Firms with solar roofs and three-phase loads want to store the day's surplus and use it in the evening. They need a high-voltage lithium iron phosphate battery rack that stands against a wall in a plant room and feeds a three-phase hybrid inverter. Installers carry it in piece by piece. Later, two people must be able to exchange a worn battery unit from the front without moving its neighbours. A short circuit anywhere in the battery must be cleared, and when switched off the battery must not drain itself.

It is a middle-priced product: cost matters, but safety and service come first. 3,000 systems are made a year.

The maker builds cabinets and storage systems. It has sheet metal, tube, machining, welding, coating and assembly shops, and buys castings, mouldings, rubber, extrusions, circuit boards, cable sets and catalogue parts.

| Need | Target or limit |
|---|---|
| Stored energy, nominal | at least 70 kWh |
| Power, down to the lowest voltage | at least 60 kW |
| Inverter's DC input | 650 to 1000 V, 2 mF, cables from above |
| Space: width, depth from wall, height | 1200, 750, 1800 mm |
| Mass on the floor | at most 950 kg |
| One exchangeable unit | at most 50 kg (25 kg a person) |
| Hand push or pull at 1.5 m height, rack still empty | 200 N, any horizontal direction |
| Uneven floor taken up | 30 mm |
| Room | dry, 10 to 35 °C, up to two full cycles a day |
| Touch protection | IP20 |
| Transport of battery units | UN 38.3 |
| Battery units also fit | 19 inch frames, IEC 60297, 3U |

---

**What the inverter and the floor decide**

1. *256 cells in series, 100 Ah each.* An LFP cell works between 2.75 and 3.65 V, so 256 cells give 704 to 934 V. I allow 0.15 ohm for the string. At 100 A it sags 15 V, to 689 V, still above 650. With 240 cells the low end would be 660 V and sag to about 646 V. With 272 the top would be 993 V, too near the limit. Energy is 256 × 3.2 V × 100 Ah = 81.9 kWh. Cells of 280 Ah would weigh about 256 × 5.6 kg = 1.4 t, over the floor's limit.

2. *Sixteen modules of sixteen cells.* The cells of one module weigh 32 kg, which leaves 18 kg for its case and fittings. Twenty cells would leave only 10 kg, and the steel case alone takes about 9. Eight-cell modules would double the cases and plugs.

3. *Two racks side by side.* At 147.5 mm pitch, sixteen modules in one column need 2.36 m; the limit is 1.8 m. Two racks of nine bays hold eight modules each. The control box takes the ninth bay at the right, and the ninth at the left stays empty. That bay is the price of two like frames.

**A frame that travels flat and stands by a wall**

4. *Bolted side ladders.* Posts and side beams are lipped channels of 1.9 mm DC01 steel. Four 41.3 × 31.8 mm tubes join each pair of ladders. A welded frame would be bulky to carry in. Rails are plug welded to the posts, because 36 of them would otherwise need many screws. Their guide pads leave 1.3 mm a side for the case and have 10 degree ramps that lead a skewed module in.

5. *Wall anchors against tipping.* A 200 N pull at 1.5 m gives 300 N m. An empty 41 kg rack resists with 41 × 9.81 × 0.243 = 98 N m, so it would tip. A slotted tab at the rear top carries the remaining 125 N to the wall. It slides out 40 mm, which leaves 74 mm between the control box and the wall for data plugs and vents.

6. *Two short braces at the back.* A single full diagonal strip would buckle when the rack is pushed the other way. Two strips at 30 degrees lie below the box and slope opposite ways, so one is in tension whichever way the rack is pushed. The gussets keep the top square, so that the braced back steadies the open front.

7. *M12 feet* have 37 mm of travel and carry about 1 kN each.

**Sixteen cells in 132.5 mm of height**

8. *Two rows of eight upright cells.* A single row would be 16 × 52.2 = 835 mm deep. The cells are 118 mm high over their poles, which fits 3U.

9. *Straps and hollow end plates squeeze the rows.* Foam pads, 3 mm thick and pressed to 2.2, take up the cells' tolerance and swelling. At an estimated 0.17 MPa they press with 0.17 × 154 × 100 = 2.6 kN a row. Cells swollen by 2% raise that to about 6 kN. The straps then bear 12,000 / (4 × 19 × 1.21) = 130 MPa and the plates about 6000 × (170 − 86) / 4500 = 112 MPa; they yield at about 210 and 170. The straps' welded laps are to be tested. The end plates are aluminium extrusions that run from wall to wall and take four M6 screws. For a 46 kg module, UN 38.3 asks √(30000/46) = 25.5 g. About 35 kg of stack then puts 8.8 kN on the four screws, 2.2 kN each. Adhesive holds the cells down.

10. *Welded aluminium links.* At 28 × 1.9 mm they carry 100 A at 1.9 A/mm², and a hump in each takes up movement. Bolted cells could be changed singly, but would add hundreds of joints that can loosen. So a worn module is exchanged whole.

11. *Front sockets and short jumpers.* Contacts at the back would need exact alignment and hide a live joint. At the front each jumper is also a service break.

**Breaking 934 V safely**

12. *The breaker comes first.* Fault current is 934 / 0.15 = 6.2 kA; the breaker is rated 10 kA and the fuses 50 kA. But fresh, warm cells may have less resistance, and below 934 / 10,000 = 0.093 ohm the breaker is too weak. The cell maker must state the lowest value; a stronger breaker may be needed. Each pole has a breaker path, a 160 A fuse and a contactor. The 12 V converter lies behind the breaker, so with it off only the modules' sleeping cell monitors draw on the string. A 315 A fuse in each module clears shorts that do not pass the box. A short between cells inside a module can bypass that fuse; there only insulation protects. So I must buy cells with a built-in fuse that breaks 16 × 3.65 = 58.4 V and is slower than the 315 A one, and fuse each sensing wire at its bar; both add cost. Whether such cells are sold in this size must still be checked, and a fuse found that fits the wires' shortest branches, 32 mm long.

13. *Precharge.* Filling 2 mF to 934 V puts ½ × 0.002 × 934² = 872 J into the resistor, which is rated 2000 J. At 100 ohm it takes three time constants, 0.6 s, to reach 95%.

14. *No fans.* At 704 V, 60 kW is 85 A: 0.15 × 85² = 1.1 kW, or 68 W a module. Over a 4,900 s discharge that warms 32 kg of cells by about 10 K even if no heat leaves. Gaps of 15 mm between the cases let them cool. They must: two cycles a day are four such runs if charging is as fast, or 40 K with no heat lost.

**Ears for two hole patterns**

15. My posts have their holes 474 mm apart, the standard's are at 465.1. At 465.1 a tapped collar would run into the post's bend. Closed slots 13.5 mm long would take both, but make the panel 494 mm wide, 11 mm more than the standard's. So the slots are open at the sides, and the panel is 482.6 × 132.5 mm. The case is 132.5 mm high too; at 133 it would be about 0.5 mm higher than the standard's 3U panel.

**Making, by number**

- Module trays and panels (48,000 a year), lids (51,000), rails (108,000), gussets and braces: blanked in dies. Trays, panels and lids are then folded on the brake.
- Links: progressive die. End plates: extruded, sawn, milled and tapped.
- Busbar carriers and board holders: moulded in PC-ABS V0, with draft on their ribs.
- Posts and the control box's tray and panel: turret punched and folded, as there are fewer of each.
- Box bars: copper, laser cut and folded. Films: cut flat and folded hot.
- Bought: cells, fuses, breaker, contactors, converter, sockets, plugs, feet, insulators, screen and lamps.

**Assembly**

1. Weld rails to posts, coat, and screw on the side beams.
2. Join the ladders with cross beams, gussets and braces; add feet and tabs; join the two racks with a plate on top; level and anchor.
3. Stack cells and pads, lay the insulating band round them, press on the end plates, and slip on one strap from below and one from above.
4. Lay the carrier and bars, weld the bars and sensing wires, bond the cells to the liner and wrap it.
5. Weld the handles to the panel and the panel to the tray, then coat. Fit sockets, board and fuse; lower the stack, screw it in, bolt the end bars, close the lid.
6. Wire the control box; its front is wired apart and plugged in.
7. Load the racks from the bottom, screw the ears, then connect earths, signal leads and jumpers.

**Check against the brief**

| Target | Verdict |
|---|---|
| Energy | Met: 81.9 kWh |
| Power | Met: 704 V × 100 A = 70 kW, 69 kW after sag |
| Inverter input | Met: 689 to 934 V; precharge suits 2 mF; the leads leave through the open top |
| Space | Met: 1060 wide, 680 from wall to plugs, 1629 high |
| Mass | Met: 16 × 46 + 2 × 41 + 19 = 837 kg |
| Unit mass | Met: cells 32 + case 9 + fittings 5 = 46 kg, under 50 |
| Hand push or pull | Toward the room or the wall: met. A 1.9 mm tab would reach 135 MPa and DC01 may yield at about 140, so the tab is 3 mm thick: 135 × (1.9/3)² = 54 MPa. Sideways: to be tested; with corners taken as hinges the posts reach about 130 MPa, close to DC01's yield; if they bend, the rear posts need thicker sheet |
| Uneven floor | Met: 37 mm |
| Temperature, two cycles a day | Not shown: the cells' temperature after two cycles in a 35 °C room has to be worked out and tested, and their life at it asked of the maker |
| IP20 | To be tested. The vent slots are 5 mm wide. An unplugged power socket has a 14 mm bore, through which a 12 mm test finger reaches the pin, so the pin has an insulated tip 4 mm long |
| UN 38.3 | To be tested. Bearing on the tray's wall is 2200 / (6 × 1.52) = 241 MPa, so the holes may dent. The wall must be thickened there, unless a sum shows that the floor's adhesive and the screws' grip relieve it |
| 19 inch frames | Met: the open slots take the standard's holes, and the panel is 482.6 mm wide and 132.5 high; the case, 443 mm over its screw heads, passes the 450 mm opening |
| Exchange by two people | Met: four screws and the plugs; the neighbours stay in place |
| Any short circuit cleared | Missed for shorts between cells inside a module; others to be tested |
| No drain when off | To be tested: the sleeping cell monitors still draw a little. Their current must be specified, and the time to an empty cell worked out from it |
| Middle price | Not costed: quotes for the bought parts and the shops' times are needed |

Other trade-offs: the string and the box's battery sockets stay live until the jumpers are pulled, and no plug may be pulled under load. Nothing prevents that yet, so safety against unplugging under load is missed. The power plugs need a pilot contact that parts first and opens the contactors. Its circuit through sockets, boards and box has to be worked out and its lead over the pins tested, and it adds a core to the signal cables. The links' humps come within 5.9 mm of the lid, so the liner between them must stay whole. The fuse makers' curves must confirm that the box's fuses clear before a module's, and a module's before a cell's.

The model below doesn't have the fuses in cells and sensing wires or the pilot contacts. Its release waits for them.

design.py (build123d, millimetres) builds the pieces and their assembly, and ends with product, the parts list, where each made piece names the folder of its shop programs. Its other words: bodies: what moves as one, the first standing still; joins: how the copies of a body hold; joints: a tree, each at 0 in the pose drawn; after: joints that move first; holds_by: the pair that keeps a setting, or hand, or load; loose: taken away before the rest moves; stops: copies that meet at the end of a range; order: each copy with the way it comes from, and how far; show: about six seconds of the product at work; comes_out: pulls right out; carries: the load of its use; yearly: how many are made in a year; spec: the ratings, loads, sizes and flows of such a product; tools: tool points with their payload; harnesses: wires and cables with their ends, holds and runs, cut to length. Part 1 of 4:

FILE: design.py
"""High-voltage LiFePO4 battery: two open racks, sixteen 51.2 V modules in series and a control box."""

from collections import Counter
from itertools import count
from math import cos, radians, sin, sqrt, tan

from build123d import *


# ---------------------------------------------------------------- sizes

UP, DOWN, LEFT, RIGHT, FRONT, BACK = (0, 0, 1), (0, 0, -1), (-1, 0, 0), (1, 0, 0), (0, -1, 0), (0, 1, 0)

# Sheet gauges and clearance holes
THIN, MEDIUM, THICK, HEAVY = 1.21, 1.52, 1.9, 4.76
CLEAR = {3: 3.4, 4: 4.5, 6: 6.6}
COLLAR_H = {3: 1.3, 4: 1.5, 6: 1.9}
LUG_HOLE, WASHER_D, WASHER_T = 6.4, 14, 1.5  # lug M6
LUG_PLAY = 3  # one hole of each bolted bar is a slot

# Rack: x from its middle, y from the posts' front, z from the floor
RACK_W, RACK_D, RACK_H = 530, 602, 1629
RACKS = (-RACK_W / 2, RACK_W / 2)
FRAME_D, FRAME_Z0, FRAME_Z1 = 594, 105, 1592
POST_W, POST_D, POST_LIP = 40, 47, 17
SHORT_LIP = 13  # the second lip of posts and beams lets the brake's punch in
POST_Z0, POST_Z1 = FRAME_Z0 + THICK, FRAME_Z1 - THICK
OPENING = RACK_W - 2 * POST_W
BEAM_H, BEAM_LIP = 50, 18
BEAM_NOTCH, BEAM_NOTCH_DEPTH, BEAM_NOTCH_PITCH = 28, 11, 348
BEAM_TIES, BEAM_TIE_PITCH, BEAM_TIE_SLOT, BEAM_TIE_Z = 3, 140, (8, 3), 10  # for the inverter leads
CROSS_H, CROSS_D = 13 / 8 * IN, 5 / 4 * IN
CROSS_WALL, CROSS_R = 4, 4.5  # four turns of M6, which bear 12 kN
SIDE_BRACKET_W, SIDE_BRACKET_LEG, SIDE_BRACKET_HOLE, SIDE_BRACKET_PITCH = 36, 25, 16, 16
CROSS_BRACKET_W, CROSS_BRACKET_LEG, CROSS_BRACKET_HOLE, CROSS_BRACKET_Y = 19, 22, 14, 11
GUSSET_W, GUSSET_D, GUSSET_END, GUSSET_SIDE, GUSSET_INSET = 76, 86, 34, 44, 2
GUSSET_HOLES = ((POST_W / 2, 18), (POST_W / 2, 74), (58, CROSS_D / 2))  # from the rack's corner
BRACE_W, BRACE_INSET, BRACE_ANGLE, BRACE_SPACING = 50, 28, 30, 340
BRACE_END, BRACE_POINT = 12, 14
BRACE_RUN = RACK_W - 2 * BRACE_INSET
BRACE_L, BRACE_RISE = BRACE_RUN / cos(radians(BRACE_ANGLE)), BRACE_RUN * tan(radians(BRACE_ANGLE))
BRACES = [[(FRAME_Z0 + FRAME_Z1) / 2 + way * (BRACE_SPACING / 2 + rise) for rise in (BRACE_RISE, 0)] for way in (1, -1)]  # heights of the left and right bolts
EARTH_INSET, EARTH_Z = 23, (201, 217)
BOND_Z = (1440, 1470)  # where the earth leads meet the backs of the front posts
TAB_W, TAB_T, TAB_FOOT, TAB_HOLE, TAB_SLOT, TAB_SLOT_DROP = 42, 3, 36, 22, (16, 11), 16
TAB_TRAVEL, BAYING_PLAY = 40, 4
FOOT_X, FOOT_Y, FOOT_D, FOOT_THREAD, FOOT_PITCH, FOOT_NUT_H = 40, 54, 76, 12, 1.75, 16
FOOT_RIM_T, FOOT_CONE, FOOT_CONE_H, FOOT_HEX, FOOT_HEX_H = 3, (60, 36), 19, 18, 12
ANCHOR_HOLES, ANCHOR_HOLE, ANCHOR_CIRCLE = 3, 6, 67
FOOT_TURN = 360 * (BEAM_H - SHORT_LIP) / FOOT_PITCH
RAIL_H, RAIL_LEDGE, RAIL_L = 50, 25, 584
RAIL_PAD_L, RAIL_PAD_W, RAIL_PAD_H, RAIL_PAD_Z, RAIL_PAD_PITCH, RAIL_PAD_RAMP = 70, 22, 3.4, 26, 335, 10
PLUG_WELD, PLUG_WELDS = 6, ((12, 15), (38, 38))  # from the frame's end and above the ledge, one on each lip of a post
BAY_Z0, BAY_PITCH, BAYS, BOX_Z = 175, 147.5, 8, 1371
BAY_Z = [BAY_Z0 + k * BAY_PITCH for k in range(BAYS)]

# Cases: x from the middle, y from the panel's back, z from the underside
CASE_W, CASE_D, MODULE_H, BOX_H = 440, 568, 132.5, 150
LID_PLAY = 0.4  # a side, in bare metal
TRAY_W = CASE_W - 2 * (THIN + LID_PLAY)
TRAY_FLANGE, SEAM = 22, 0.5
WELD_FLANGE, WELD_FLANGE_H = 18, 84  # a module's flanges lie between the handles' welds
RETURN_D, RETURN_INSET, RETURN_R, RETURN_RELIEF = 12, 2, 1, 2  # the panels' upper and lower edges are folded back
RETURN_W = TRAY_W - 2 * (TRAY_FLANGE + RETURN_RELIEF)
LID_SKIRT, LID_SCREW_DROP, LID_SCREW_Y = 15, 9, (280, 480)
LID_PEG_Y, LID_PEG_BORE, LID_PEG_H = 14, 4, 1.5
LID_PEG_D = LID_PEG_BORE + MEDIUM
GRILLE_SLOT, GRILLE_SLOTS, GRILLE_PITCH, GRILLE_DROP = (45, 5), 8, 15, 38
PANEL_W, FACE = 482.6, -THICK
EAR_COLUMNS, EAR_COLUMNS_19IN, EAR_ROWS = 474, 465.1, 57.15
EAR_SLOT = (PANEL_W - EAR_COLUMNS_19IN + 9, 7.5)  # centred on the panel's edges, so open at the sides; also takes an IEC 60297 19 inch rack, 3U
HANDLE_X, HANDLE_SPAN, HANDLE_OUT, HANDLE_R = 208, 102, 26, 13
HANDLE_ROD = 5 / 16 * IN  # the stock rod next to 8
HANDLE_TAP_L, HANDLE_CORE, HANDLE_CORE_L = 8, 3.3, 9.5
HANDLE_SPIGOT, HANDLE_HOLE = 5, 8.1
MINUS_X, PLUS_X = -160, -106
FLANGE, FLANGE_T, FLANGE_PITCH, SOCKET_BODY, SOCKET_HOLE = 29, 4, 22, 18, 18.5
BARREL_D, BARREL_END, PIN_D, PIN_TIP = 17, -24, 8, 4  # the pin's tip is insulated
SOCKET_DEPTH, LUG_Y, LUG_END, LUG_W, LUG_T = 14, 27, 8, 14, 10
LUG_Z = (MODULE_H + LUG_T) / 2
PLUG_D, PLUG_BACK, PLUG_FRONT, LEAD_Y, PLUG_L, TAPER_PLUG_L = 22, -8, -38, -28, 55, 52
ELBOW, ELBOW_L, ELBOW_Y, RELEASE, RELEASE_Y = (20, 21), 19, -27, (9, 8), -20
GLAND_D, GLAND_RIBS, GLAND_PITCH = 17, 3, 5
GRIP, GRIP_L, GRIP_Y, GRIP_R, GRIP_GROOVES, GRIP_PITCH = (24, 23), 21, -24, 6, 3, 5
BOOT_D, BOOT_L = 14, 10
SIGNAL_X, SIGNAL_PITCH, SIGNAL_PORT, SIGNAL_MOUTH, SIGNAL_OUT = 166, 82, (30, 16), (22, 13), 2
SIGNAL_RISE = 2  # the pins stand above the mouth's middle, which leaves 8.5 under them for the latch and its lift
SIGNAL_PLUG, SIGNAL_PLUG_OUT = (16, 8.3), 8
SIGNAL_NOSE, SIGNAL_PLUG_IN, SIGNAL_PIN_PITCH = (14.6, 5.2), 6, 3  # Micro-Fit
LATCH_W, LATCH_T, LATCH_DROP, LATCH_REACH = 3.5, 1.2, 6.9, 3  # Micro-Fit
TERMINATOR_L = 80

# Inside a module
CELL_W, CELL_T, CELL_H, POLE_H, POLE_D, POLE_PITCH, VENT = 160, 50, 116, 2, 16, 97, (26, 14)
ROW_CELLS, ROW_GAP, LINER_T = 8, 12, 0.5
PAD_T, CELL_GAP = 3, 2.2  # a foam pad free, and squeezed by the straps
CELL_PITCH, ROW_X = CELL_T + CELL_GAP, (CELL_W + ROW_GAP) / 2
STACK_W, STACK_L, STACK_Y = 2 * CELL_W + ROW_GAP, ROW_CELLS * CELL_PITCH + CELL_GAP + 2 * LINER_T, 308
CELL_Y = [STACK_Y + (k - (ROW_CELLS - 1) / 2) * CELL_PITCH for k in range(ROW_CELLS)]
PAD_Y = [(k - ROW_CELLS / 2) * CELL_PITCH for k in range(ROW_CELLS + 1)]
PAD_W, PAD_H, PAD_TIE, PAD_TIE_SPAN = 154, 100, 6, 68
FILM_R, FILM_LAP, FILM_RIB, FILM_RIB_H, FILM_RIB_PITCH = 1, 25, 16, 3.7, 3 * CELL_PITCH
CELL_Z = MEDIUM + LINER_T
POLE_Z = CELL_Z + CELL_H + POLE_H
INNER_X, OUTER_X = ROW_X - POLE_PITCH / 2, ROW_X + POLE_PITCH / 2
LINKS = [(side * (INNER_X if k % 2 else OUTER_X), CELL_Y[k] + CELL_PITCH / 2) for side in (-1, 1) for k in range(ROW_CELLS - 1)]
LINK_W, LINK_T, LINK_END, LINK_HUMP, LINK_CROWN, SIGHT_HOLE = 28, 1.9, 14, 3.5, 5, 4
FUSE_PITCH, FUSE_D, FUSE_L, FUSE_CAP_L = 100, 35, 68, 10
FUSED_X = PLUS_X + FUSE_PITCH  # where the fuse meets the plus end bar
FUSE_POST_H, FUSE_POST_STUD, STUD_WELL_D, STUD_WELL = LUG_Z - MEDIUM, 1.5, 9, 2  # the stud ends flush with the tray's underside
END_BAR_W, END_BAR_T, END_BAR_DROP_Y, PLUS_LANE_Y, MINUS_LANE_Y = 24, 2.28, 42, 62, 91
SEAT_D, SEAT_H, SEAT_HOLE = 16, 3.5, 7.5
END_PLATE_L, END_PLATE_T, END_PLATE_WALL = TRAY_W - 2 * (MEDIUM + SEAT_H), 18, 4
END_PLATE_W, END_PLATE_R, STRAP_SLOT = 340, 10, 16  # what the straps go round, and the slots that let them in
END_REBATE = 13.5  # keeps the plate's face 13 above the cans' lower edge, as its top is under their upper one
PORT_D, PORT_BLOCK, PORT_TAP_L = 5, 12, 20
END_PLATE_VOIDS, VOID_PITCH, LIFT_HOLE, LIFT_PITCH = 4, 19.5, 10, 240
END_PLATE_H, PORT_Z = END_REBATE + PORT_BLOCK + END_PLATE_VOIDS * VOID_PITCH, END_REBATE + PORT_BLOCK / 2
VOID_Z = [END_PLATE_H - END_PLATE_WALL / 2 - (k + 0.5) * VOID_PITCH for k in range(END_PLATE_VOIDS)]
LIFT_Z = VOID_Z[1]
STACK_SCREWS = [(STACK_Y + side * (STACK_L + END_PLATE_T) / 2, MEDIUM + PORT_Z) for side in (-1, 1)]  # as (y, z) in each wall
STRAP_W, STRAP_T, STRAP_Z, STRAP_L = 3 / 4 * IN, THIN, (20, 81), STACK_L + 2 * END_PLATE_T
STRAP_LAP, STRAP_JOGGLE, STRAP_PLAY = 30, 10, 0.4  # length of the lap, angle of its step, room at each end of the plates
LINER_W, LINER_H, LINER_L, LINER_WALL_L, LINER_TUCK = 368, 129, STACK_L + 26, STACK_L - 2, 20
CARRIER_Z, CARRIER_T, CARRIER_RIB, CARRIER_RIB_H, POLE_WINDOW, LINK_PLAY = CELL_Z + CELL_H, 1.8, 1.3, 5, 37, 0.3
CHEEK_L, SADDLE_L, SADDLE_H, KEEL_H, ROOT_R, RIM_INSET, RIM_GAP = 10, 8, 1.8, 0.8, 0.5, 2, 8
CARRIER_Y0, CARRIER_Y1, APRON_X, APRON_Y = 76, STACK_Y + STACK_L / 2, 54, 50
SENSE_X, CROSSING_Y = 62, CELL_Y[0] + CELL_PITCH / 2  # the sensing wires lie between the inner links and the vents
SENSE_TIE_Y = [CELL_Y[0] - 37 + 2 * k * CELL_PITCH for k in range(ROW_CELLS // 2)]
SENSE_TIES = {"front": (SENSE_X, SENSE_TIE_Y[0]), "crossing": (0, CROSSING_Y),
              **{f"{name} {k}": (side * SENSE_X, y) for name, side in (("left", -1), ("right", 1)) for k, y in enumerate(SENSE_TIE_Y) if k}}
TIE_WINDOW, TIE_BRIDGE, TIE_ROOM, TIE_BRIDGE_T = (9, 4), (3, 7), 1.2, 1.4
BEADS, BEAD_WELL = [(side * ROW_X, CELL_Y[k] - 17) for side in (-1, 1) for k in (2, 6)], (16, 7)  # thermistors on the cells' lids
BOARD_T = 1.6
MONITOR_W, MONITOR_H, MONITOR_X, MONITOR_Y = 130, 102, 125, 7.5
HOLDER_T, HOLDER_RIM, HOLDER_WALL = 2, 4, 1.5
CLAW, CLAW_PLAY, CLAW_WINDOW = 2, 0.3, (3.5, 18.5)
HOOK_X, HOOK_W, HOOK_T, HOOK_GRIP, HOOK_PLAY, HOOK_NOSE, HOOK_WINDOW = (74, 136), 14, 1.5, 0.7, 0.3, 2.5, 4
RESTS, REST, REST_INSET, REST_PITCH = 3, (6, 1.3), 2, 26
HOLDER_BOSS, HOLDER_PILOT, HOLDER_PILOT_L = 6, 2.3, 6.6

# Headers of the monitoring board: nets from pin 1 on
SIGNAL_PINS = [None, "+12V", "CANH", "GND", "ADDR", None, None, "CANL", "TERM", "GND"]
SENSE_PINS = {"J3": ["NTC1", "C0", "NTC2", "C0", *(f"C{k}" for k in range(ROW_CELLS + 1))],
              "J4": [*(f"C{ROW_CELLS + k + 1}" for k in range(ROW_CELLS)), "NTC3", "C0", "NTC4", "C0"]}
SENSE_HEADERS = {"J3": (69, 84), "J4": (69, 48)}

# Control box front, as (x, z)
SCREEN_AT, SCREEN, SCREEN_BODY, DISPLAY, BEZEL_T = (-138, 104), (118, 81), (110, 72), (96, 55), 4
BREAKER_X, BREAKER_Z, BREAKER_POLE, BREAKER_L, BREAKER_NOSE = -16, 89, 27, 90, 45  # modular device, cover window 46
BREAKER_FACE, BREAKER_FLAG_X, BREAKER_PIVOT_Y, BREAKER_THROW, LEVER_W, LEVER_L, TIE_BAR = -5, -14, 2, 64, 16, 16, (9, 8)
BREAKER_SHOULDER, BREAKER_SCREW_PITCH, BREAKER_TERMINAL_Y, SPINDLE_D, SPINDLE_L, AUXILIARY_W, TRIP_W = 17, 68, 42, 4, 76, 9, 18
CONTROLS_X, YELLOW_Z, RED_Z, BUTTON_Z, USB_Z = 67, 126, 90, 56, 26
DEVICE_THREAD, DEVICE_HOLE, DEVICE_NUT_H, BUTTON_STROKE = 16, 16.2, 4, 2
USB_PORT, USB_PITCH = (20, 13), 29
LAMP_L, SWITCH_L, USB_L, USB_EAR_T, SCREEN_L, BOX_SIGNAL_BODY, BOX_SIGNAL_L = 16, 26, 24, 6, 16, (26, 14.6), 14
BATTERY_Z, INVERTER_Z = 47, 108
BOX_SOCKETS = {"B-": (MINUS_X, BATTERY_Z), "B+": (PLUS_X, BATTERY_Z), "P-": (109, INVERTER_Z), "P+": (160, INVERTER_Z)}
BOX_SIGNAL_AT, BOX_BOND_AT = (164, 49), (184, 133)

# Inside the control box, as (x, y)
DIN_W, DIN_H, DIN_T, DIN_BACK, DIN_SLOT, DIN_SLOT_PITCH = 35, 7.5, 1, 25, (15, 5.3), 25  # EN 60715 rail
DIN_Y, DIN_L, DIN_SCREW_PITCH = 67, 100, 75
DECK_W, DECK_Y0, DECK_Y1, DECK_Z, DECK_FLANGE = 388, 88, 562, 16, 17
INSULATOR_H, INSULATOR_STUD, INSULATOR_TAP = 35, 8, 13
TAG_T, BAR_W, BAR_T, BAR_STEP = 3, 20, 3.04, 36
BAR_Z = DECK_Z + INSULATOR_H
TAG_Z = BAR_Z + BAR_T  # the fuses lie on top of the bars, and lift straight out
BATTERY_LUG_Z = BATTERY_Z + LUG_T / 2
BAR_TONGUE, BAR_TONGUE_L = 13.5, 16  # the breaker bar's end, in its terminal
SHROUD_W, SHROUD_FOOT, SHROUD_TOP, SHROUD_ROOF, SHROUD_SKIRT, SHROUD_Y = 90, 12, 80, 65, 25, (17, 38)
FUSE_Y = 115
FUSE_END_Y = FUSE_Y + FUSE_PITCH
INSULATORS = [(x, y) for y in (FUSE_Y, FUSE_END_Y) for x in (MINUS_X, PLUS_X)]
SENSOR_AT, SENSOR_PITCH, SENSOR_W, SENSOR_L, SENSOR_H, SENSOR_WINDOW = (MINUS_X, 255), 46, 34, 20, 52, (22, 11)
CONTACTORS, CONTACTOR_H, CONTACTOR_POLES, CONTACTOR_PITCH = [(MINUS_X, 370), (PLUS_X, 295)], 60, 32, 68
CONTACTOR_D, CONTACTOR_TAP = 54, 12
RELAY_AT, RELAY_PITCH, RELAY_W, RELAY_L, RELAY_H = (-75, 490), 54, 30, 42, 36
RESISTOR_AT, RESISTOR_PITCH, RESISTOR_W, RESISTOR_L, RESISTOR_H = (-160, 487), 130, 40, 116, 20
CONVERTER_AT, CONVERTER_PITCH, CONVERTER_W, CONVERTER_L, CONVERTER_H = (100, 240), 150, 70, 136, 36
RESISTOR_FLUTES, RESISTOR_FLUTE_PITCH, CONVERTER_FLUTES, CONVERTER_FLUTE_PITCH = 5, 6, 11, 10
FUSE_BLOCK_AT, FUSE_BLOCK_PITCH, FUSE_BLOCK_W, FUSE_BLOCK_H, FUSE_WAY = (-36, 228), 102, 60, 22, 18
FUSE_WAYS = {net: FUSE_WAY * (k - 2) for k, net in enumerate(("HV+", "PRECHARGE", "HV-", "LOAD", "RETURN"))}
DECK_SCREWS = [(x, y + side * pitch / 2)
               for (x, y), pitch in [*((at, CONTACTOR_PITCH) for at in CONTACTORS), (RELAY_AT, RELAY_PITCH), (RESISTOR_AT, RESISTOR_PITCH),
                                     (CONVERTER_AT, CONVERTER_PITCH), (FUSE_BLOCK_AT, FUSE_BLOCK_PITCH)] for side in (-1, 1)]
DECK_SCREWS += [(SENSOR_AT[0] + side * SENSOR_PITCH / 2, SENSOR_AT[1]) for side in (-1, 1)]
UNIT_FOOT_T = 3
SPADE, SPADE_L, RELAY_TAB_Z, RESISTOR_TABS = (6.3, 0.8), 8, 26, [(y, 12) for y in (15, 45)]  # as (y, z) on its right side
CONVERTER_INPUTS = [(y, 26) for y in (-48, -12)]  # on its left side
# The string's leads keep to the left and the middle of the deck, 12 V and data to the right; the coils' branch runs across behind them
MINUS_LANE, PLUS_LANE, TAP_LANE, LOOM_LANE, DATA_LANE, COIL_LANE = 25, 45, -22, 152, 176, 405
CROSSWISE_TIES = {"minus 1": (-15, 370), "return": (-75, 545), "cross": (10, COIL_LANE), "coils": (-55, COIL_LANE), "breaker": (95, 102)}
DECK_TIES = {**CROSSWISE_TIES, "minus 2": (MINUS_LANE, 295), "minus 3": (MINUS_LANE, 165), "plus 1": (PLUS_LANE, 255), "plus 2": (PLUS_LANE, 165),
             "fused 1": (TAP_LANE, 320), "fused 2": (TAP_LANE, 450), "fused 3": (TAP_LANE, 510), "sensor": (-120, 350), "board": (85, 400),
             **{name: (LOOM_LANE, y) for name, y in (("rear", 350), ("middle", 240), ("front", 130))},
             **{f"data {k + 1}": (DATA_LANE, y) for k, y in enumerate((340, 225, 110))}}
TIE_SLOT, TIE_SLOT_PITCH = (3.5, 8), 9
BRACKET_T, BRACKET_W, BRACKET_FOOT, BRACKET_TIE_X = 3.42, 90, 62, -26
MASTER_W, MASTER_L, MASTER_AT, MASTER_HOLES, STANDOFF_H, STANDOFF_D = 160, 130, (100, 500), (148, 106), 16, 4.2
MASTER_Z = DECK_Z - MEDIUM + STANDOFF_H
STANDOFFS = [(MASTER_AT[0] + sx * MASTER_HOLES[0] / 2, MASTER_AT[1] + sy * MASTER_HOLES[1] / 2) for sy in (-1, 1) for sx in (-1, 1)]
RJ45_WINDOW, RJ45_X, RJ45_PEGS, RJ45_PEG_Y = (17, 15), (-26, 0, 26), 11.43, MASTER_L / 2 - 6.7
BOX_EARTH_Y, BOX_EARTH_Z = 130, BOND_Z[1] - BOX_Z  # in the left wall
MASTER_SLOTS, CREEP_SLOT = [(-13, 29), (-13, 13)], (12, 2)  # between the drains of the insulation test's relays

# Sockets on the bought units: plug, middle of the mouth, way out and way along the pins
PLUG_SIZES = {"JST XA 2": (7.3, 6.4, 5), "JST XA 4": (12.3, 6.4, 5), "JST PH 5": (11.8, 4.5, 4.5), "Micro-Fit 2x2": (6.9, 6.9, 6), "Micro-Fit 2x5": (15.9, 6.9, 6)}
SOCKET_OUT, SOCKET_WALL, SOCKET_Z, SLANT = 6, 1, 12, Vector(1, 1).normalized()
UNIT_SOCKETS = {"lamp": ("JST XA 2", (0, LAMP_L, 0), BACK, UP), "switch": ("JST XA 4", (0, SWITCH_L, 0), BACK, UP),
                "screen": ("JST XA 4", (SCREEN_BODY[0] / 2, SCREEN_L / 2, 28), RIGHT, UP),
                "usb": ("JST PH 5", (0, USB_L, 0), BACK, RIGHT), "port": ("Micro-Fit 2x5", (0, BOX_SIGNAL_L, 0), BACK, RIGHT),
                "contactor": ("JST XA 2", SLANT * (CONTACTOR_D / 2 + SOCKET_OUT - 1) + (0, 0, SOCKET_Z), SLANT, SLANT.cross(Vector(UP))),
                "relay": ("JST XA 2", (RELAY_W / 2 - 6, -RELAY_L / 2, SOCKET_Z), FRONT, UP),
                "sensor": ("JST XA 4", (SENSOR_L / 2, 0, SOCKET_Z), RIGHT, BACK),
                "converter": ("Micro-Fit 2x2", (CONVERTER_W / 4, CONVERTER_L / 2, SOCKET_Z), BACK, RIGHT)}

# Headers of the master board: the units that each serves, with the nets on their own pins from 1 on
CHAIN_PINS = [{"+12V": "CHAIN", "TERM": None}.get(net, net) for net in SIGNAL_PINS]
USB_PINS = ("VBUS", "DM", "DP", "GND", "GND")  # USB-A, then its screen
LOOM = {"J1": {"minus": ("+12V", "K1"), "plus": ("+12V", "K2"), "relay": ("+12V", "K3"), "trip": ("+12V", "TRIP"),
               "auxiliary": ("ENABLE", "ON"), "supply": ("VIN", "GND", "ENABLE", "GND")},
        "J2": {"start": ("ON", "GND", "BUTTON", "GND"), "yellow": ("+12V", "HV_ON"), "red": ("+12V", "ALARM"), "screen": ("+12V", "GND", "TX", "RX")},
        "J9": {"hall": ("+5V", "GND", "I_OUT", "I_REF")}, "J10": {"usb": USB_PINS}, "J11": {"chain": CHAIN_PINS}}
LOOM_NETS = {ref: [net for nets in served.values() for net in nets if net] for ref, served in LOOM.items()}
MASTER_HEADERS = {"J1": ((75, 443), "Micro-Fit 2x7"), "J2": ((128, 443), "Micro-Fit 2x6"), "J9": ((162, 466), "Micro-Fit 2x2"),
                  "J10": ((147, 443), "JST PH 5"), "J11": ((162, 443), "Micro-Fit 2x3")}
# Each tap of the string is wired into a finger-safe 1000 V spring terminal of its own
TAP_X = 30.5
MASTER_TAPS = {"J3": ((TAP_X, 531), "HV+"), "J4": ((TAP_X, 464), "LOAD"), "J5": ((TAP_X, 483), "HV-")}


# ---------------------------------------------------------------- shared features

def front(y):
    """The plane at y that faces the viewer; its axes are x and z."""
    return Plane.XZ.offset(-y)


def folded(points, t, r=None):
    """The section of a sheet: one face follows the points, the metal lies to their left, bends have the inside radius r."""
    path = [Vector(*p) for p in points]
    ways = [(b - a).normalized() for a, b in zip(path, path[1:])]
    lefts = [Vector(-w.Y, w.X) for w in ways]
    other = [p + (a + b) * (t / (1 + a.dot(b))) for p, a, b in zip(path, [lefts[0], *lefts], [*lefts, lefts[-1]])]
    with BuildSketch() as section:
        Polygon(*path, *other[::-1], align=None)
        for k in range(1, len(path) - 1):
            outside, inside = (path[k], other[k]) if ways[k - 1].cross(ways[k]).Z > 0 else (other[k], path[k])
            fillet(section.vertices().sort_by_distance(inside)[0], r or t)
            fillet(section.vertices().sort_by_distance(outside)[0], (r or t) + t)
    return section.sketch


def block(x, y, z, mode=Mode.ADD):
    """A box between two values on each axis."""
    with Locations((sum(x) / 2, sum(y) / 2, sum(z) / 2)):
        Box(abs(x[1] - x[0]), abs(y[1] - y[0]), abs(z[1] - z[0]), mode=mode)


def span(size, middle=0):
    return middle - size / 2, middle + size / 2


def spaced(n, pitch):
    """So many evenly spaced places about zero."""
    return [(k - (n - 1) / 2) * pitch for k in range(n)]


def bosses(plane, points, d, height, mode=Mode.ADD, taper=0):
    """Round bosses that stand on a plane."""
    with BuildSketch(plane) as circles:
        with Locations(*points):
            Circle(d / 2)
    extrude(circles.sketch, height, taper=taper, mode=mode)


def holes(plane, points, d, depth):
    bosses(plane, points, d, depth, Mode.SUBTRACT)


def pads(plane, points, size, height, r=0, mode=Mode.ADD, taper=0):
    """Rectangular pads that stand on a plane."""
    with BuildSketch(plane) as outlines:
        with Locations(*points):
            RectangleRounded(*size, r) if r else Rectangle(*size)
    extrude(outlines.sketch, height, taper=taper, mode=mode)


def windows(plane, points, size, depth, r=0, play=0, taper=0):
    pads(plane, points, (size[0] + play, size[1] + play), depth, r, Mode.SUBTRACT, taper)


def lug_slot(y, z, t):
    """Slot along y for an M6 bolt, in a bar that lies on z."""
    with BuildSketch(Plane.XY.offset(z)) as slot:
        with Locations((0, y)):
            SlotCenterToCenter(LUG_PLAY, LUG_HOLE, rotation=90)
    extrude(slot.sketch, t, mode=Mode.SUBTRACT)


def collars(plane, points, thread, t):
    """Extruded, tapped holes; the sheet lies from the plane along its normal, and the collars stand on its far side."""
    bosses(plane, points, thread + t, t + COLLAR_H[thread])
    holes(plane, points, thread, t + COLLAR_H[thread])


def seats(plane, points, d, height, t):
    """Round embosses with walls at 45 degrees; the sheet lies from the plane along its normal, and they rise on its far side."""
    for level, mode in ((t, Mode.ADD), (0, Mode.SUBTRACT)):
        with Locations(*[plane.location * Pos(*point, level + height / 2) for point in points]):
            Cone(d / 2 + height, d / 2, height, mode=mode)


def turned(profile, plane=Plane.XZ, axis=Axis.Z, mode=Mode.ADD):
    """A body of revolution from its half section."""
    with BuildSketch(plane) as half:
        Polygon(*profile, align=None)
    revolve(half.sketch, axis, mode=mode)


def hexagon(plane, across_flats, height, mode=Mode.ADD):
    with BuildSketch(plane) as outline:
        RegularPolygon(across_flats / 2, 6, major_radius=False)
    extrude(outline.sketch, height, mode=mode)


def rear(y):
    """The plane at y that faces away from the viewer; its axes are z and x."""
    return Plane.ZX.offset(y)


MIDDLE = [(0, 0)]


# ---------------------------------------------------------------- rack

def post(is_front, is_right):
    """Lipped channel, open toward the bays. The origin lies on the floor under its outer corner."""
    with BuildPart() as piece:
        section = folded([(POST_W, POST_D - SHORT_LIP), (POST_W, POST_D), (0, POST_D), (0, 0), (POST_W, 0), (POST_W, POST_LIP)], THICK)
        extrude(Plane.XY.offset(POST_Z0) * section, POST_Z1 - POST_Z0)
        side_z, cross_z = BEAM_H + SIDE_BRACKET_HOLE, CROSS_H + CROSS_BRACKET_HOLE
        collars(front(POST_D), [(x, z) for x in span(SIDE_BRACKET_PITCH, POST_W / 2) for z in (FRAME_Z0 + side_z, FRAME_Z1 - side_z)], 6, THICK)
        collars(Plane.ZY.offset(-POST_W), [(z, CROSS_BRACKET_Y) for z in (FRAME_Z0 + cross_z, FRAME_Z1 - cross_z)], 6, THICK)
        if is_front:
            middles = [z + MODULE_H / 2 for z in BAY_Z] + [BOX_Z + BOX_H / 2]
            collars(rear(0), [(z, (RACK_W - EAR_COLUMNS) / 2) for middle in middles for z in span(EAR_ROWS, middle)], 6, THICK)
            collars(front(POST_D), [(EARTH_INSET, z) for z in BOND_Z], 6, THICK)
        else:
            collars(rear(0), [(z, BRACE_INSET) for brace in BRACES for z in brace], 6, THICK)
            collars(front(POST_D), [(EARTH_INSET, z) for z in EARTH_Z], 6, THICK)
            holes(front(POST_D), [(BRACE_INSET, z) for _, z in BRACES], CLEAR[6], THICK)
        if is_front == is_right:
            mirror(about=Plane.YZ, mode=Mode.REPLACE)
    return piece.part


def make_front_post_left():
    return post(True, False)


def make_front_post_right():
    return post(True, True)


def make_rear_post_left():
    return post(False, False)


def make_rear_post_right():
    return post(False, True)


def make_side_beam():
    """Lipped channel between two posts; its outer flange runs on and caps their ends."""
    length = FRAME_D - 2 * POST_D
    with BuildPart() as piece:
        section = folded([(POST_W, BEAM_H - SHORT_LIP), (POST_W, BEAM_H), (0, BEAM_H), (0, 0), (POST_W, 0), (POST_W, BEAM_LIP)], THICK)
        extrude(Plane.XZ * section, length / 2, both=True)
        for side in (-1, 1):
            block((2 * THICK, POST_W - SEAM), (side * length / 2, side * FRAME_D / 2), (0, THICK))
        windows(Plane.XY, [(POST_W, y) for y in span(BEAM_NOTCH_PITCH)], (2 * BEAM_NOTCH_DEPTH, BEAM_NOTCH), BEAM_H, r=2)
        windows(Plane.YZ.offset(POST_W), [(y, BEAM_TIE_Z) for y in spaced(BEAM_TIES, BEAM_TIE_PITCH)], BEAM_TIE_SLOT, -THICK, r=1)
        # The room for the foot's stud stops at the post, whose inner corner bears the load
        room = 2 * (FOOT_Y - POST_D)
        windows(Plane.XY, [(FOOT_X, y) for y in span(FRAME_D - 2 * FOOT_Y)], (room, room), BEAM_LIP, r=3)
        screws = [(x, side * (FRAME_D / 2 - y)) for x, y in GUSSET_HOLES[:2] for side in (-1, 1)]
        collars(Plane.XY, screws + [(TAB_HOLE, 0)], 6, THICK)
        collars(Plane.YX.offset(-BEAM_H), [(y, x) for y in span(length - 2 * SIDE_BRACKET_HOLE) for x in span(SIDE_BRACKET_PITCH, POST_W / 2)], 6, THICK)
    return piece.part


def make_cross_beam():
    """Tube between the side frames: y from the rack's outer face, z from its top or underside."""
    with BuildPart() as piece:
        with BuildSketch(Plane.YZ):
            with Locations((CROSS_D / 2, CROSS_H / 2)):
                RectangleRounded(CROSS_D, CROSS_H, CROSS_R)
                RectangleRounded(CROSS_D - 2 * CROSS_WALL, CROSS_H - 2 * CROSS_WALL, CROSS_R - CROSS_WALL, mode=Mode.SUBTRACT)
        extrude(amount=OPENING / 2, both=True)
        inset, y = GUSSET_HOLES[2]
        holes(Plane.XY, [(x, y) for x in span(RACK_W - 2 * inset)], 6, CROSS_WALL)
        holes(Plane.XY, [(0, TAB_HOLE - (RACK_D - FRAME_D))], 6, CROSS_H)
        holes(Plane.XY.offset(CROSS_H), [(x, CROSS_BRACKET_Y) for x in span(OPENING - 2 * CROSS_BRACKET_HOLE)], 6, -CROSS_WALL)
    return piece.part


def rail_pads(x):
    """The two embossed pads on the face at x: flat ramps at their ends, 45 degrees above and below."""
    ramp = RAIL_PAD_H / tan(radians(RAIL_PAD_RAMP))
    with BuildPart() as raised:
        for y in span(RAIL_PAD_PITCH):
            for top in (0, 1):
                with BuildSketch(Plane.YZ.offset(x + top * RAIL_PAD_H)):
                    with Locations((y, RAIL_PAD_Z)):
                        Rectangle(RAIL_PAD_L - 2 * top * ramp, RAIL_PAD_W - 2 * top * RAIL_PAD_H)
            loft(ruled=True)
    return raised.part


def rail_angle():
    with BuildPart() as piece:
        extrude(Plane.XZ * folded([(0, RAIL_H - THICK), (0, -THICK), (RAIL_LEDGE, -THICK)], THICK), RAIL_L / 2, both=True)
        fillet(piece.edges().filter_by(Axis.X).group_by(Axis.Z)[-1] + piece.edges().filter_by(Axis.Z).group_by(Axis.X)[-1], 4)
        holes(Plane.YZ, [(y, z) for inset, z in PLUG_WELDS for y in span(FRAME_D - 2 * inset)], PLUG_WELD, THICK)
    return piece.part


def make_rail():
    """Angle that carries a unit on its ledge at z = 0; two pads guide the case and lead a skewed one in. It is plug welded to the posts."""
    inner, outer = rail_pads(THICK), rail_pads(0)
    with BuildPart() as piece:
        add(rail_angle())
        add(inner)
        add(outer, mode=Mode.SUBTRACT)
    return piece.part


def make_side_bracket():
    with BuildPart() as piece:
        extrude(Plane.YZ * folded([(0, SIDE_BRACKET_LEG), (0, 0), (SIDE_BRACKET_LEG, 0)], THICK), SIDE_BRACKET_W / 2, both=True)
        fillet(piece.edges().filter_by(Axis.Y).group_by(Axis.Z)[-1] + piece.edges().filter_by(Axis.Z).group_by(Axis.Y)[-1], 3)
        spots = [(x, SIDE_BRACKET_HOLE) for x in span(SIDE_BRACKET_PITCH)]
        holes(Plane.XY, spots, CLEAR[6], THICK)
        holes(front(THICK), spots, CLEAR[6], THICK)
    return piece.part


def make_cross_bracket():
    """Angle with a three-cornered cheek on the rack's outer face."""
    leg, bend = CROSS_BRACKET_LEG, 2 * THICK
    with BuildPart() as piece:
        extrude(Plane.YZ.offset(bend + THICK) * folded([(0, leg), (0, 0), (2 * bend, 0)], THICK), leg - bend - THICK)
        with BuildSketch(front(bend)):
            Polygon((leg, 2 * bend), (leg, leg), (2 * bend + THICK, leg), align=None)
        extrude(amount=bend, mode=Mode.SUBTRACT)
        extrude(front(CROSS_BRACKET_W) * folded([(0, leg), (0, 0), (leg, 0)], THICK), CROSS_BRACKET_W - bend - 1)
        holes(Plane.XY, [(CROSS_BRACKET_HOLE, CROSS_BRACKET_Y)], CLEAR[6], THICK)
        holes(Plane.YZ, [(CROSS_BRACKET_Y, CROSS_BRACKET_HOLE)], CLEAR[6], THICK)
    return piece.part


def corner_plate(t, screws, stud=None):
    """Plate over a corner of the frame, about its middle plane."""
    with BuildPart() as piece:
        with BuildSketch() as outline:
            Polygon((GUSSET_INSET, GUSSET_INSET), (GUSSET_W, GUSSET_INSET), (GUSSET_W, GUSSET_SIDE), (GUSSET_END, GUSSET_D), (GUSSET_INSET, GUSSET_D), align=None)
            fillet(outline.vertices(), 4)
            with Locations(*screws):
                Circle(CLEAR[6] / 2, mode=Mode.SUBTRACT)
            if stud:
                with Locations(stud):
                    Circle(FOOT_THREAD / 2 + 0.75, mode=Mode.SUBTRACT)
        extrude(amount=t / 2, both=True)
    return piece.part


def make_gusset():
    return corner_plate(THICK, GUSSET_HOLES)


def make_foot_plate():
    return corner_plate(HEAVY, GUSSET_HOLES[2:], (FOOT_X, FOOT_Y))


def make_brace():
    """Diagonal strip across the back, with pointed ends."""
    with BuildPart() as piece:
        with BuildSketch() as outline:
            Rectangle(BRACE_L + 2 * BRACE_END, BRACE_W)
            chamfer(outline.vertices(), BRACE_POINT)
            fillet(outline.vertices(), 4)
        extrude(amount=THICK)
        holes(Plane.XY, [(x, 0) for x in span(BRACE_L)], CLEAR[6], THICK)
    return piece.part


def anchor_tab(travel):
    """Angle for an M10 wall anchor; the wall lies at y = 0. Its foot slides so far under its bolt."""
    height = RACK_H - FRAME_Z1
    with BuildPart() as piece:
        extrude(Plane.YZ * folded([(0, height), (0, 0), (TAB_FOOT + travel, 0)], TAB_T), TAB_W / 2, both=True)
        fillet(piece.edges().filter_by(Axis.Y).group_by(Axis.Z)[-1] + piece.edges().filter_by(Axis.Z).group_by(Axis.Y)[-1], 4)
        with BuildSketch(front(TAB_T)):
            with Locations((0, height - TAB_SLOT_DROP)):
                SlotOverall(*TAB_SLOT, rotation=90)
        extrude(amount=TAB_T, mode=Mode.SUBTRACT)
        with BuildSketch():
            with Locations((0, TAB_HOLE + travel / 2)):
                SlotCenterToCenter(travel, CLEAR[6], rotation=90) if travel else Circle(CLEAR[6] / 2)
        extrude(amount=TAB_T, mode=Mode.SUBTRACT)
    return piece.part


def make_wall_tab():
    return anchor_tab(0)


def make_rear_tab():
    """Out at its slot's end it keeps the wall 74 behind the box, for the plugs and the vents"""
    return anchor_tab(TAB_TRAVEL)


def make_baying_plate():
    """Joins the two racks across their top beams"""
    with BuildPart() as piece:
        with BuildSketch():
            RectangleRounded(2 * TAB_FOOT, TAB_W, 4)
            with GridLocations(2 * TAB_HOLE, 0, 2, 1):
                SlotCenterToCenter(BAYING_PLAY, CLEAR[6], mode=Mode.SUBTRACT)
        extrude(amount=THICK)
    return piece.part


def make_foot():
    """Levelling foot: conical base with anchor holes in its rim, spanner hexagon, stud."""
    rim, wide, narrow, stud = (d / 2 for d in (FOOT_D, *FOOT_CONE, FOOT_THREAD))
    with BuildPart() as piece:
        turned([(0, 0), (rim, 0), (rim, FOOT_RIM_T), (wide, FOOT_RIM_T), (narrow, FOOT_CONE_H), (stud, FOOT_CONE_H + 1),
                (stud, FRAME_Z0 - 1), (stud - 1, FRAME_Z0), (0, FRAME_Z0)])
        hexagon(Plane.XY.offset(FOOT_CONE_H), FOOT_HEX, FOOT_HEX_H)
        with PolarLocations(ANCHOR_CIRCLE / 2, ANCHOR_HOLES, start_angle=30):
            Hole(ANCHOR_HOLE / 2)
    return piece.part


def make_foot_nut():
    with BuildPart() as piece:
        bosses(Plane.XY, MIDDLE, 25, -4)
        hexagon(Plane.XY, FOOT_HEX, -FOOT_NUT_H)
        holes(Plane.XY, MIDDLE, FOOT_THREAD, -FOOT_NUT_H)
    return piece.part


# ---------------------------------------------------------------- cases

def handle_spots(height):
    return [(x, z) for x in (-HANDLE_X, HANDLE_X) for z in span(HANDLE_SPAN, height / 2)]


def tray(height, flange, flange_h=None):
    """Floor, sides and back in one sheet, with two front flanges for the panel."""
    half, top, bend = TRAY_W / 2, height - 2 * THIN, 2 * MEDIUM
    relief = bend + 1
    low, high = span(flange_h, height / 2) if flange_h else (relief, top)
    with BuildPart() as piece:
        extrude(front(CASE_D - relief) * folded([(0, 0), (half, 0), (half, top)], MEDIUM), CASE_D - 2 * relief)
        extrude(Plane.YZ * folded([(CASE_D - 2 * relief, 0), (CASE_D, 0), (CASE_D, top)], MEDIUM), half - relief)
        extrude(Plane.XY.offset(low) * folded([(half - flange, 0), (half, 0), (half, 2 * relief)], MEDIUM), high - low)
        # Side and back close the corner above its relief
        block((half - MEDIUM, half), (CASE_D - relief, CASE_D), (relief, top))
        block((half - relief, half - MEDIUM - SEAM), (CASE_D - MEDIUM, CASE_D), (relief, top))
        collars(Plane.ZY.offset(-half), [(height - LID_SCREW_DROP, y) for y in LID_SCREW_Y], 3, MEDIUM)
        peg = [(LID_PEG_Y, height - LID_SCREW_DROP)]
        bosses(Plane.YZ.offset(half), peg, LID_PEG_D, LID_PEG_H)
        holes(Plane.YZ.offset(half - MEDIUM), peg, LID_PEG_BORE, MEDIUM + LID_PEG_H)
        mirror(about=Plane.YZ)
        # Finger-proof slots high in the back let out warm air and vent gas
        with BuildSketch(front(CASE_D)):
            with Locations((0, height - GRILLE_DROP)):
                with GridLocations(GRILLE_PITCH, 0, GRILLE_SLOTS, 1):
                    SlotOverall(*GRILLE_SLOT, rotation=90)
        extrude(amount=MEDIUM, mode=Mode.SUBTRACT)
    return piece.part


def make_module_tray():
    """The panel is welded to its flanges and its floor before the coat, so that the ear screws earth the whole case"""
    with BuildPart() as piece:
        add(tray(MODULE_H, WELD_FLANGE, WELD_FLANGE_H))
        # The walls carry the end plates on embossed seats, which sink the screw heads; wide holes take up the stack's length
        for wall, spots in ((Plane.YZ, STACK_SCREWS), (Plane.ZY, [spot[::-1] for spot in STACK_SCREWS])):
            seats(wall.offset(-TRAY_W / 2), spots, SEAT_D, SEAT_H, MEDIUM)
            holes(wall.offset(SEAT_H - TRAY_W / 2), spots, SEAT_HOLE, MEDIUM)
        collars(Plane.XY, [(FUSED_X, LUG_Y)], 6, MEDIUM)  # for the fuse's insulator
    return piece.part


def make_box_tray():
    """The handles' screws draw the panel onto its flanges; it has an earth lead of its own."""
    with BuildPart() as piece:
        add(tray(BOX_H, TRAY_FLANGE))
        holes(front(MEDIUM), handle_spots(BOX_H), CLEAR[4], MEDIUM)
        # Ports for the inverter and for parallel strings, and the earth point
        ports = [(MASTER_AT[0] + x, MASTER_Z + BOARD_T + RJ45_WINDOW[1] / 2 - 0.5) for x in RJ45_X]
        windows(front(CASE_D), ports, RJ45_WINDOW, MEDIUM, r=1)
        collars(Plane.YZ.offset(-TRAY_W / 2), [(BOX_EARTH_Y, BOX_EARTH_Z)], 6, MEDIUM)
    return piece.part


def make_lid():
    """Cover of a module or the box. Its side skirts slide forward onto the tray's extruded pegs; its top lies at z = 0."""
    half, back, relief = CASE_W / 2, CASE_D + THIN, 2 * THIN + 1
    with BuildPart() as piece:
        extrude(front(back - relief) * folded([(half, -LID_SKIRT), (half, 0), (-half, 0), (-half, -LID_SKIRT)], THIN), back - relief - SEAM)
        # A third skirt laps the tray's back
        extrude(Plane.YZ * folded([(back, -LID_SKIRT), (back, 0), (back - 2 * relief, 0)], THIN), half - relief, both=True)
        holes(Plane.YZ.offset(-half), [(y, -LID_SCREW_DROP) for y in LID_SCREW_Y], CLEAR[3], CASE_W)
        with BuildSketch(Plane.YZ):
            SlotCenterPoint((0, -LID_SCREW_DROP), (LID_PEG_Y, -LID_SCREW_DROP), LID_PEG_D + 0.4)
        extrude(amount=half, both=True, mode=Mode.SUBTRACT)
    return piece.part


FLANGE_SCREWS = [(x, z) for x in span(FLANGE_PITCH) for z in span(FLANGE_PITCH)]


def panel(height, sockets, handle_hole, sill):
    """Front plate with slotted ears, and holes for the handles and the power sockets. Its lower return lies on z = sill."""
    relief, head = RETURN_INSET + RETURN_R + THICK + 1, height - RETURN_INSET
    with BuildPart() as piece:
        with BuildSketch(front(0)):
            with Locations((0, height / 2)):
                RectangleRounded(PANEL_W, height, 3)
                with GridLocations(PANEL_W, EAR_ROWS, 2, 2):
                    SlotOverall(*EAR_SLOT, mode=Mode.SUBTRACT)
        extrude(amount=THICK)
        # Two returns, over the floor and under the lid, bear the pull on the plugs
        windows(front(0), [(0, 0), (0, height)], (RETURN_W + 2 * RETURN_RELIEF, 2 * relief), THICK)
        for path in ([(FACE, relief), (FACE, sill), (RETURN_D, sill)], [(RETURN_D, head), (FACE, head), (FACE, height - relief)]):
            extrude(Plane.YZ * folded(path, THICK, RETURN_R), RETURN_W / 2, both=True)
        holes(front(0), handle_spots(height), handle_hole, THICK)
        holes(front(0), sockets, SOCKET_HOLE, THICK)
        collars(rear(FACE), [(z + dz, x + dx) for x, z in sockets for dx, dz in FLANGE_SCREWS], 3, THICK)
    return piece.part


SIGNAL_SPOTS = [(SIGNAL_X, z) for z in span(SIGNAL_PITCH, MODULE_H / 2)]


def make_module_panel():
    with BuildPart() as piece:
        add(panel(MODULE_H, [(MINUS_X, MODULE_H / 2), (PLUS_X, MODULE_H / 2)], HANDLE_HOLE, MEDIUM))
        windows(front(0), [(x + CLAW, z) for x, z in SIGNAL_SPOTS], SIGNAL_PORT, THICK, r=1, play=2 * ROOT_R)
        holes(front(0), [(SIGNAL_X, MODULE_H / 2)], CLEAR[3], THICK)
    return piece.part


def make_box_panel():
    with BuildPart() as piece:
        add(panel(BOX_H, list(BOX_SOCKETS.values()), CLEAR[4], RETURN_INSET))
        windows(front(0), [SCREEN_AT], SCREEN_BODY, THICK, r=1, play=0.4)
        windows(front(0), [(BREAKER_X, BREAKER_Z)], (BREAKER_NOSE, 3 * BREAKER_POLE), THICK, r=1, play=1)
        windows(front(0), [BOX_SIGNAL_AT], BOX_SIGNAL_BODY, THICK, r=0.5, play=0.4)
        windows(front(0), [(CONTROLS_X, USB_Z)], USB_PORT, THICK, r=1, play=0.4)
        holes(front(0), [(x, USB_Z) for x in span(USB_PITCH, CONTROLS_X)], CLEAR[3], THICK)
        holes(front(0), [(CONTROLS_X, z) for z in (YELLOW_Z, RED_Z, BUTTON_Z)], DEVICE_HOLE, THICK)
        collars(rear(FACE), [BOX_BOND_AT[::-1]], 4, THICK)
    return piece.part


def bow(spigot):
    """Bent rod that stands on y = 0; its ends run on by spigot."""
    half = HANDLE_SPAN / 2
    with BuildPart() as piece:
        with BuildLine(Plane.YZ):
            FilletPolyline((spigot, -half), (-HANDLE_OUT, -half), (-HANDLE_OUT, half), (spigot, half), radius=HANDLE_R)
        with BuildSketch(front(spigot)):
            with Locations((0, -half)):
                Circle(HANDLE_ROD / 2)
        sweep()
    return piece.part


def make_handle():
    """Its ends pass through the module's panel, and are fillet welded all round on the open back before the tray comes on"""
    return bow(HANDLE_SPIGOT)


def make_box_handle():
    """Tapped M4 at both ends."""
    ends = [(0, z) for z in span(HANDLE_SPAN)]
    with BuildPart() as piece:
        add(bow(0))
        holes(front(0), ends, 4, HANDLE_TAP_L)
        holes(front(0), ends, HANDLE_CORE, HANDLE_CORE_L)
    return piece.part

# ---------------------------------------------------------------- connectors

def make_power_socket():
    """Flanged socket with a shrouded pin, and a tapped lug behind."""
    with BuildPart() as piece:
        pads(front(FACE), MIDDLE, (FLANGE, FLANGE), FLANGE_T, r=3)
        bosses(front(FACE), MIDDLE, BARREL_D, FACE - BARREL_END)
        holes(front(PLUG_BACK), MIDDLE, BARREL_D - 3, PLUG_BACK - BARREL_END)
        bosses(front(PLUG_BACK), MIDDLE, PIN_D, PLUG_BACK - BARREL_END - 1 - PIN_TIP)
        bosses(front(PLUG_BACK), MIDDLE, PIN_D - 1, PLUG_BACK - BARREL_END - 1)  # ends in the insulated tip
        bosses(front(SOCKET_DEPTH), MIDDLE, SOCKET_BODY, SOCKET_DEPTH - FACE)
        block(span(LUG_W), (SOCKET_DEPTH, LUG_Y + LUG_END), span(LUG_T))
        holes(Plane.XY.offset(-LUG_T / 2), [(0, LUG_Y)], 6, LUG_T)
        bosses(front(COLLAR_H[3]), FLANGE_SCREWS, 3, THICK + COLLAR_H[3])
        bosses(front(FACE - FLANGE_T), FLANGE_SCREWS, 5.5, 1.6, taper=20)
        for size in ((3, 0.8), (0.8, 3)):
            windows(front(FACE - FLANGE_T - 0.6), FLANGE_SCREWS, size, 1)
    return piece.part


def plug_head(piece, end):
    """The part of an elbow plug that goes over the socket: shell and release button."""
    bosses(front(PLUG_BACK), MIDDLE, PLUG_D, PLUG_BACK - end)
    fillet(piece.edges().sort_by(Axis.Y)[0], 2.5)
    pads(Plane.YZ, [(RELEASE_Y, 0)], RELEASE, PLUG_D / 2 + 1.5, r=2)


def plug_bore():
    holes(front(PLUG_BACK), MIDDLE, BARREL_D, PLUG_BACK - BARREL_END)
    bosses(front(PLUG_BACK - 3), MIDDLE, PIN_D + 4, PLUG_BACK - 3 - BARREL_END)
    holes(front(PLUG_BACK), MIDDLE, PIN_D, PLUG_BACK - BARREL_END)


def make_power_plug():
    """Elbow plug; the cable leaves along +z through a ribbed gland."""
    with BuildPart() as piece:
        plug_head(piece, PLUG_FRONT)
        pads(Plane.XY, [(0, ELBOW_Y)], ELBOW, ELBOW_L, r=5)
        bosses(Plane.XY, [(0, LEAD_Y)], GLAND_D, PLUG_L)
        chamfer(piece.edges().sort_by(Axis.Z)[-1], 1.5)
        for k in range(GLAND_RIBS):
            bosses(Plane.XY.offset(PLUG_L - (k + 0.5) * GLAND_PITCH), [(0, LEAD_Y)], GLAND_D + 1, -3.5)
        plug_bore()
    return piece.part


def make_taper_plug():
    """Elbow plug with a square, grooved grip and a tapered boot, on the box's battery sockets."""
    middle, back = (0, GRIP_Y), GRIP[0] / 2
    with BuildPart() as piece:
        plug_head(piece, LEAD_Y)
        pads(Plane.XY.offset(-back), [middle], GRIP, back + GRIP_L, r=GRIP_R)
        fillet(piece.edges().group_by(Axis.Z)[0], 2.5)
        windows(front(GRIP_Y - GRIP[1] / 2), [(0, k * GRIP_PITCH) for k in range(GRIP_GROOVES)], (GRIP[0], 1.5), -0.7)
        with BuildSketch(Plane.XY.offset(GRIP_L)):
            with Locations(middle):
                RectangleRounded(*GRIP, GRIP_R)
        with BuildSketch(Plane.XY.offset(TAPER_PLUG_L - BOOT_L)):
            with Locations((0, LEAD_Y)):
                RectangleRounded(BOOT_D + 1, BOOT_D + 1, BOOT_D / 2)
        loft()
        bosses(Plane.XY, [(0, LEAD_Y)], BOOT_D, TAPER_PLUG_L)
        plug_bore()
    return piece.part


HEADER_Y = MONITOR_Y - 8.5  # mouth of the signal headers
SIGNAL_LEAD_Y = HEADER_Y - SIGNAL_PLUG_OUT + 2


def make_signal_plug():
    """Latching ten-way housing; its nose takes the header's pins."""
    with BuildPart() as piece:
        pads(front(HEADER_Y), MIDDLE, SIGNAL_PLUG, SIGNAL_PLUG_OUT + 1, r=1)
        block(span(LATCH_W), (HEADER_Y - SIGNAL_PLUG_OUT, HEADER_Y + LATCH_REACH), (-LATCH_DROP, LATCH_T - LATCH_DROP))
        block(span(LATCH_W), span(LATCH_T, HEADER_Y - LATCH_REACH), (-LATCH_DROP, 0))
        with BuildSketch(front(HEADER_Y)):
            Rectangle(*SIGNAL_NOSE)
            with GridLocations(SIGNAL_PIN_PITCH, SIGNAL_PIN_PITCH, len(SIGNAL_PINS) // 2, 2):
                Rectangle(1, 1, mode=Mode.SUBTRACT)
        extrude(amount=-SIGNAL_PLUG_IN)
    return piece.part


# ---------------------------------------------------------------- inside a module

def make_cell():
    """Prismatic cell with two weld poles and a burst vent; plus lies toward +x."""
    with BuildPart() as piece:
        pads(Plane.XY, MIDDLE, (CELL_W, CELL_T), CELL_H, r=3)
        bosses(Plane.XY.offset(CELL_H), [(x, 0) for x in span(POLE_PITCH)], POLE_D, POLE_H)
        with BuildSketch(Plane.XY.offset(CELL_H)):
            SlotOverall(*VENT)
        extrude(amount=-0.8, mode=Mode.SUBTRACT)
    return piece.part
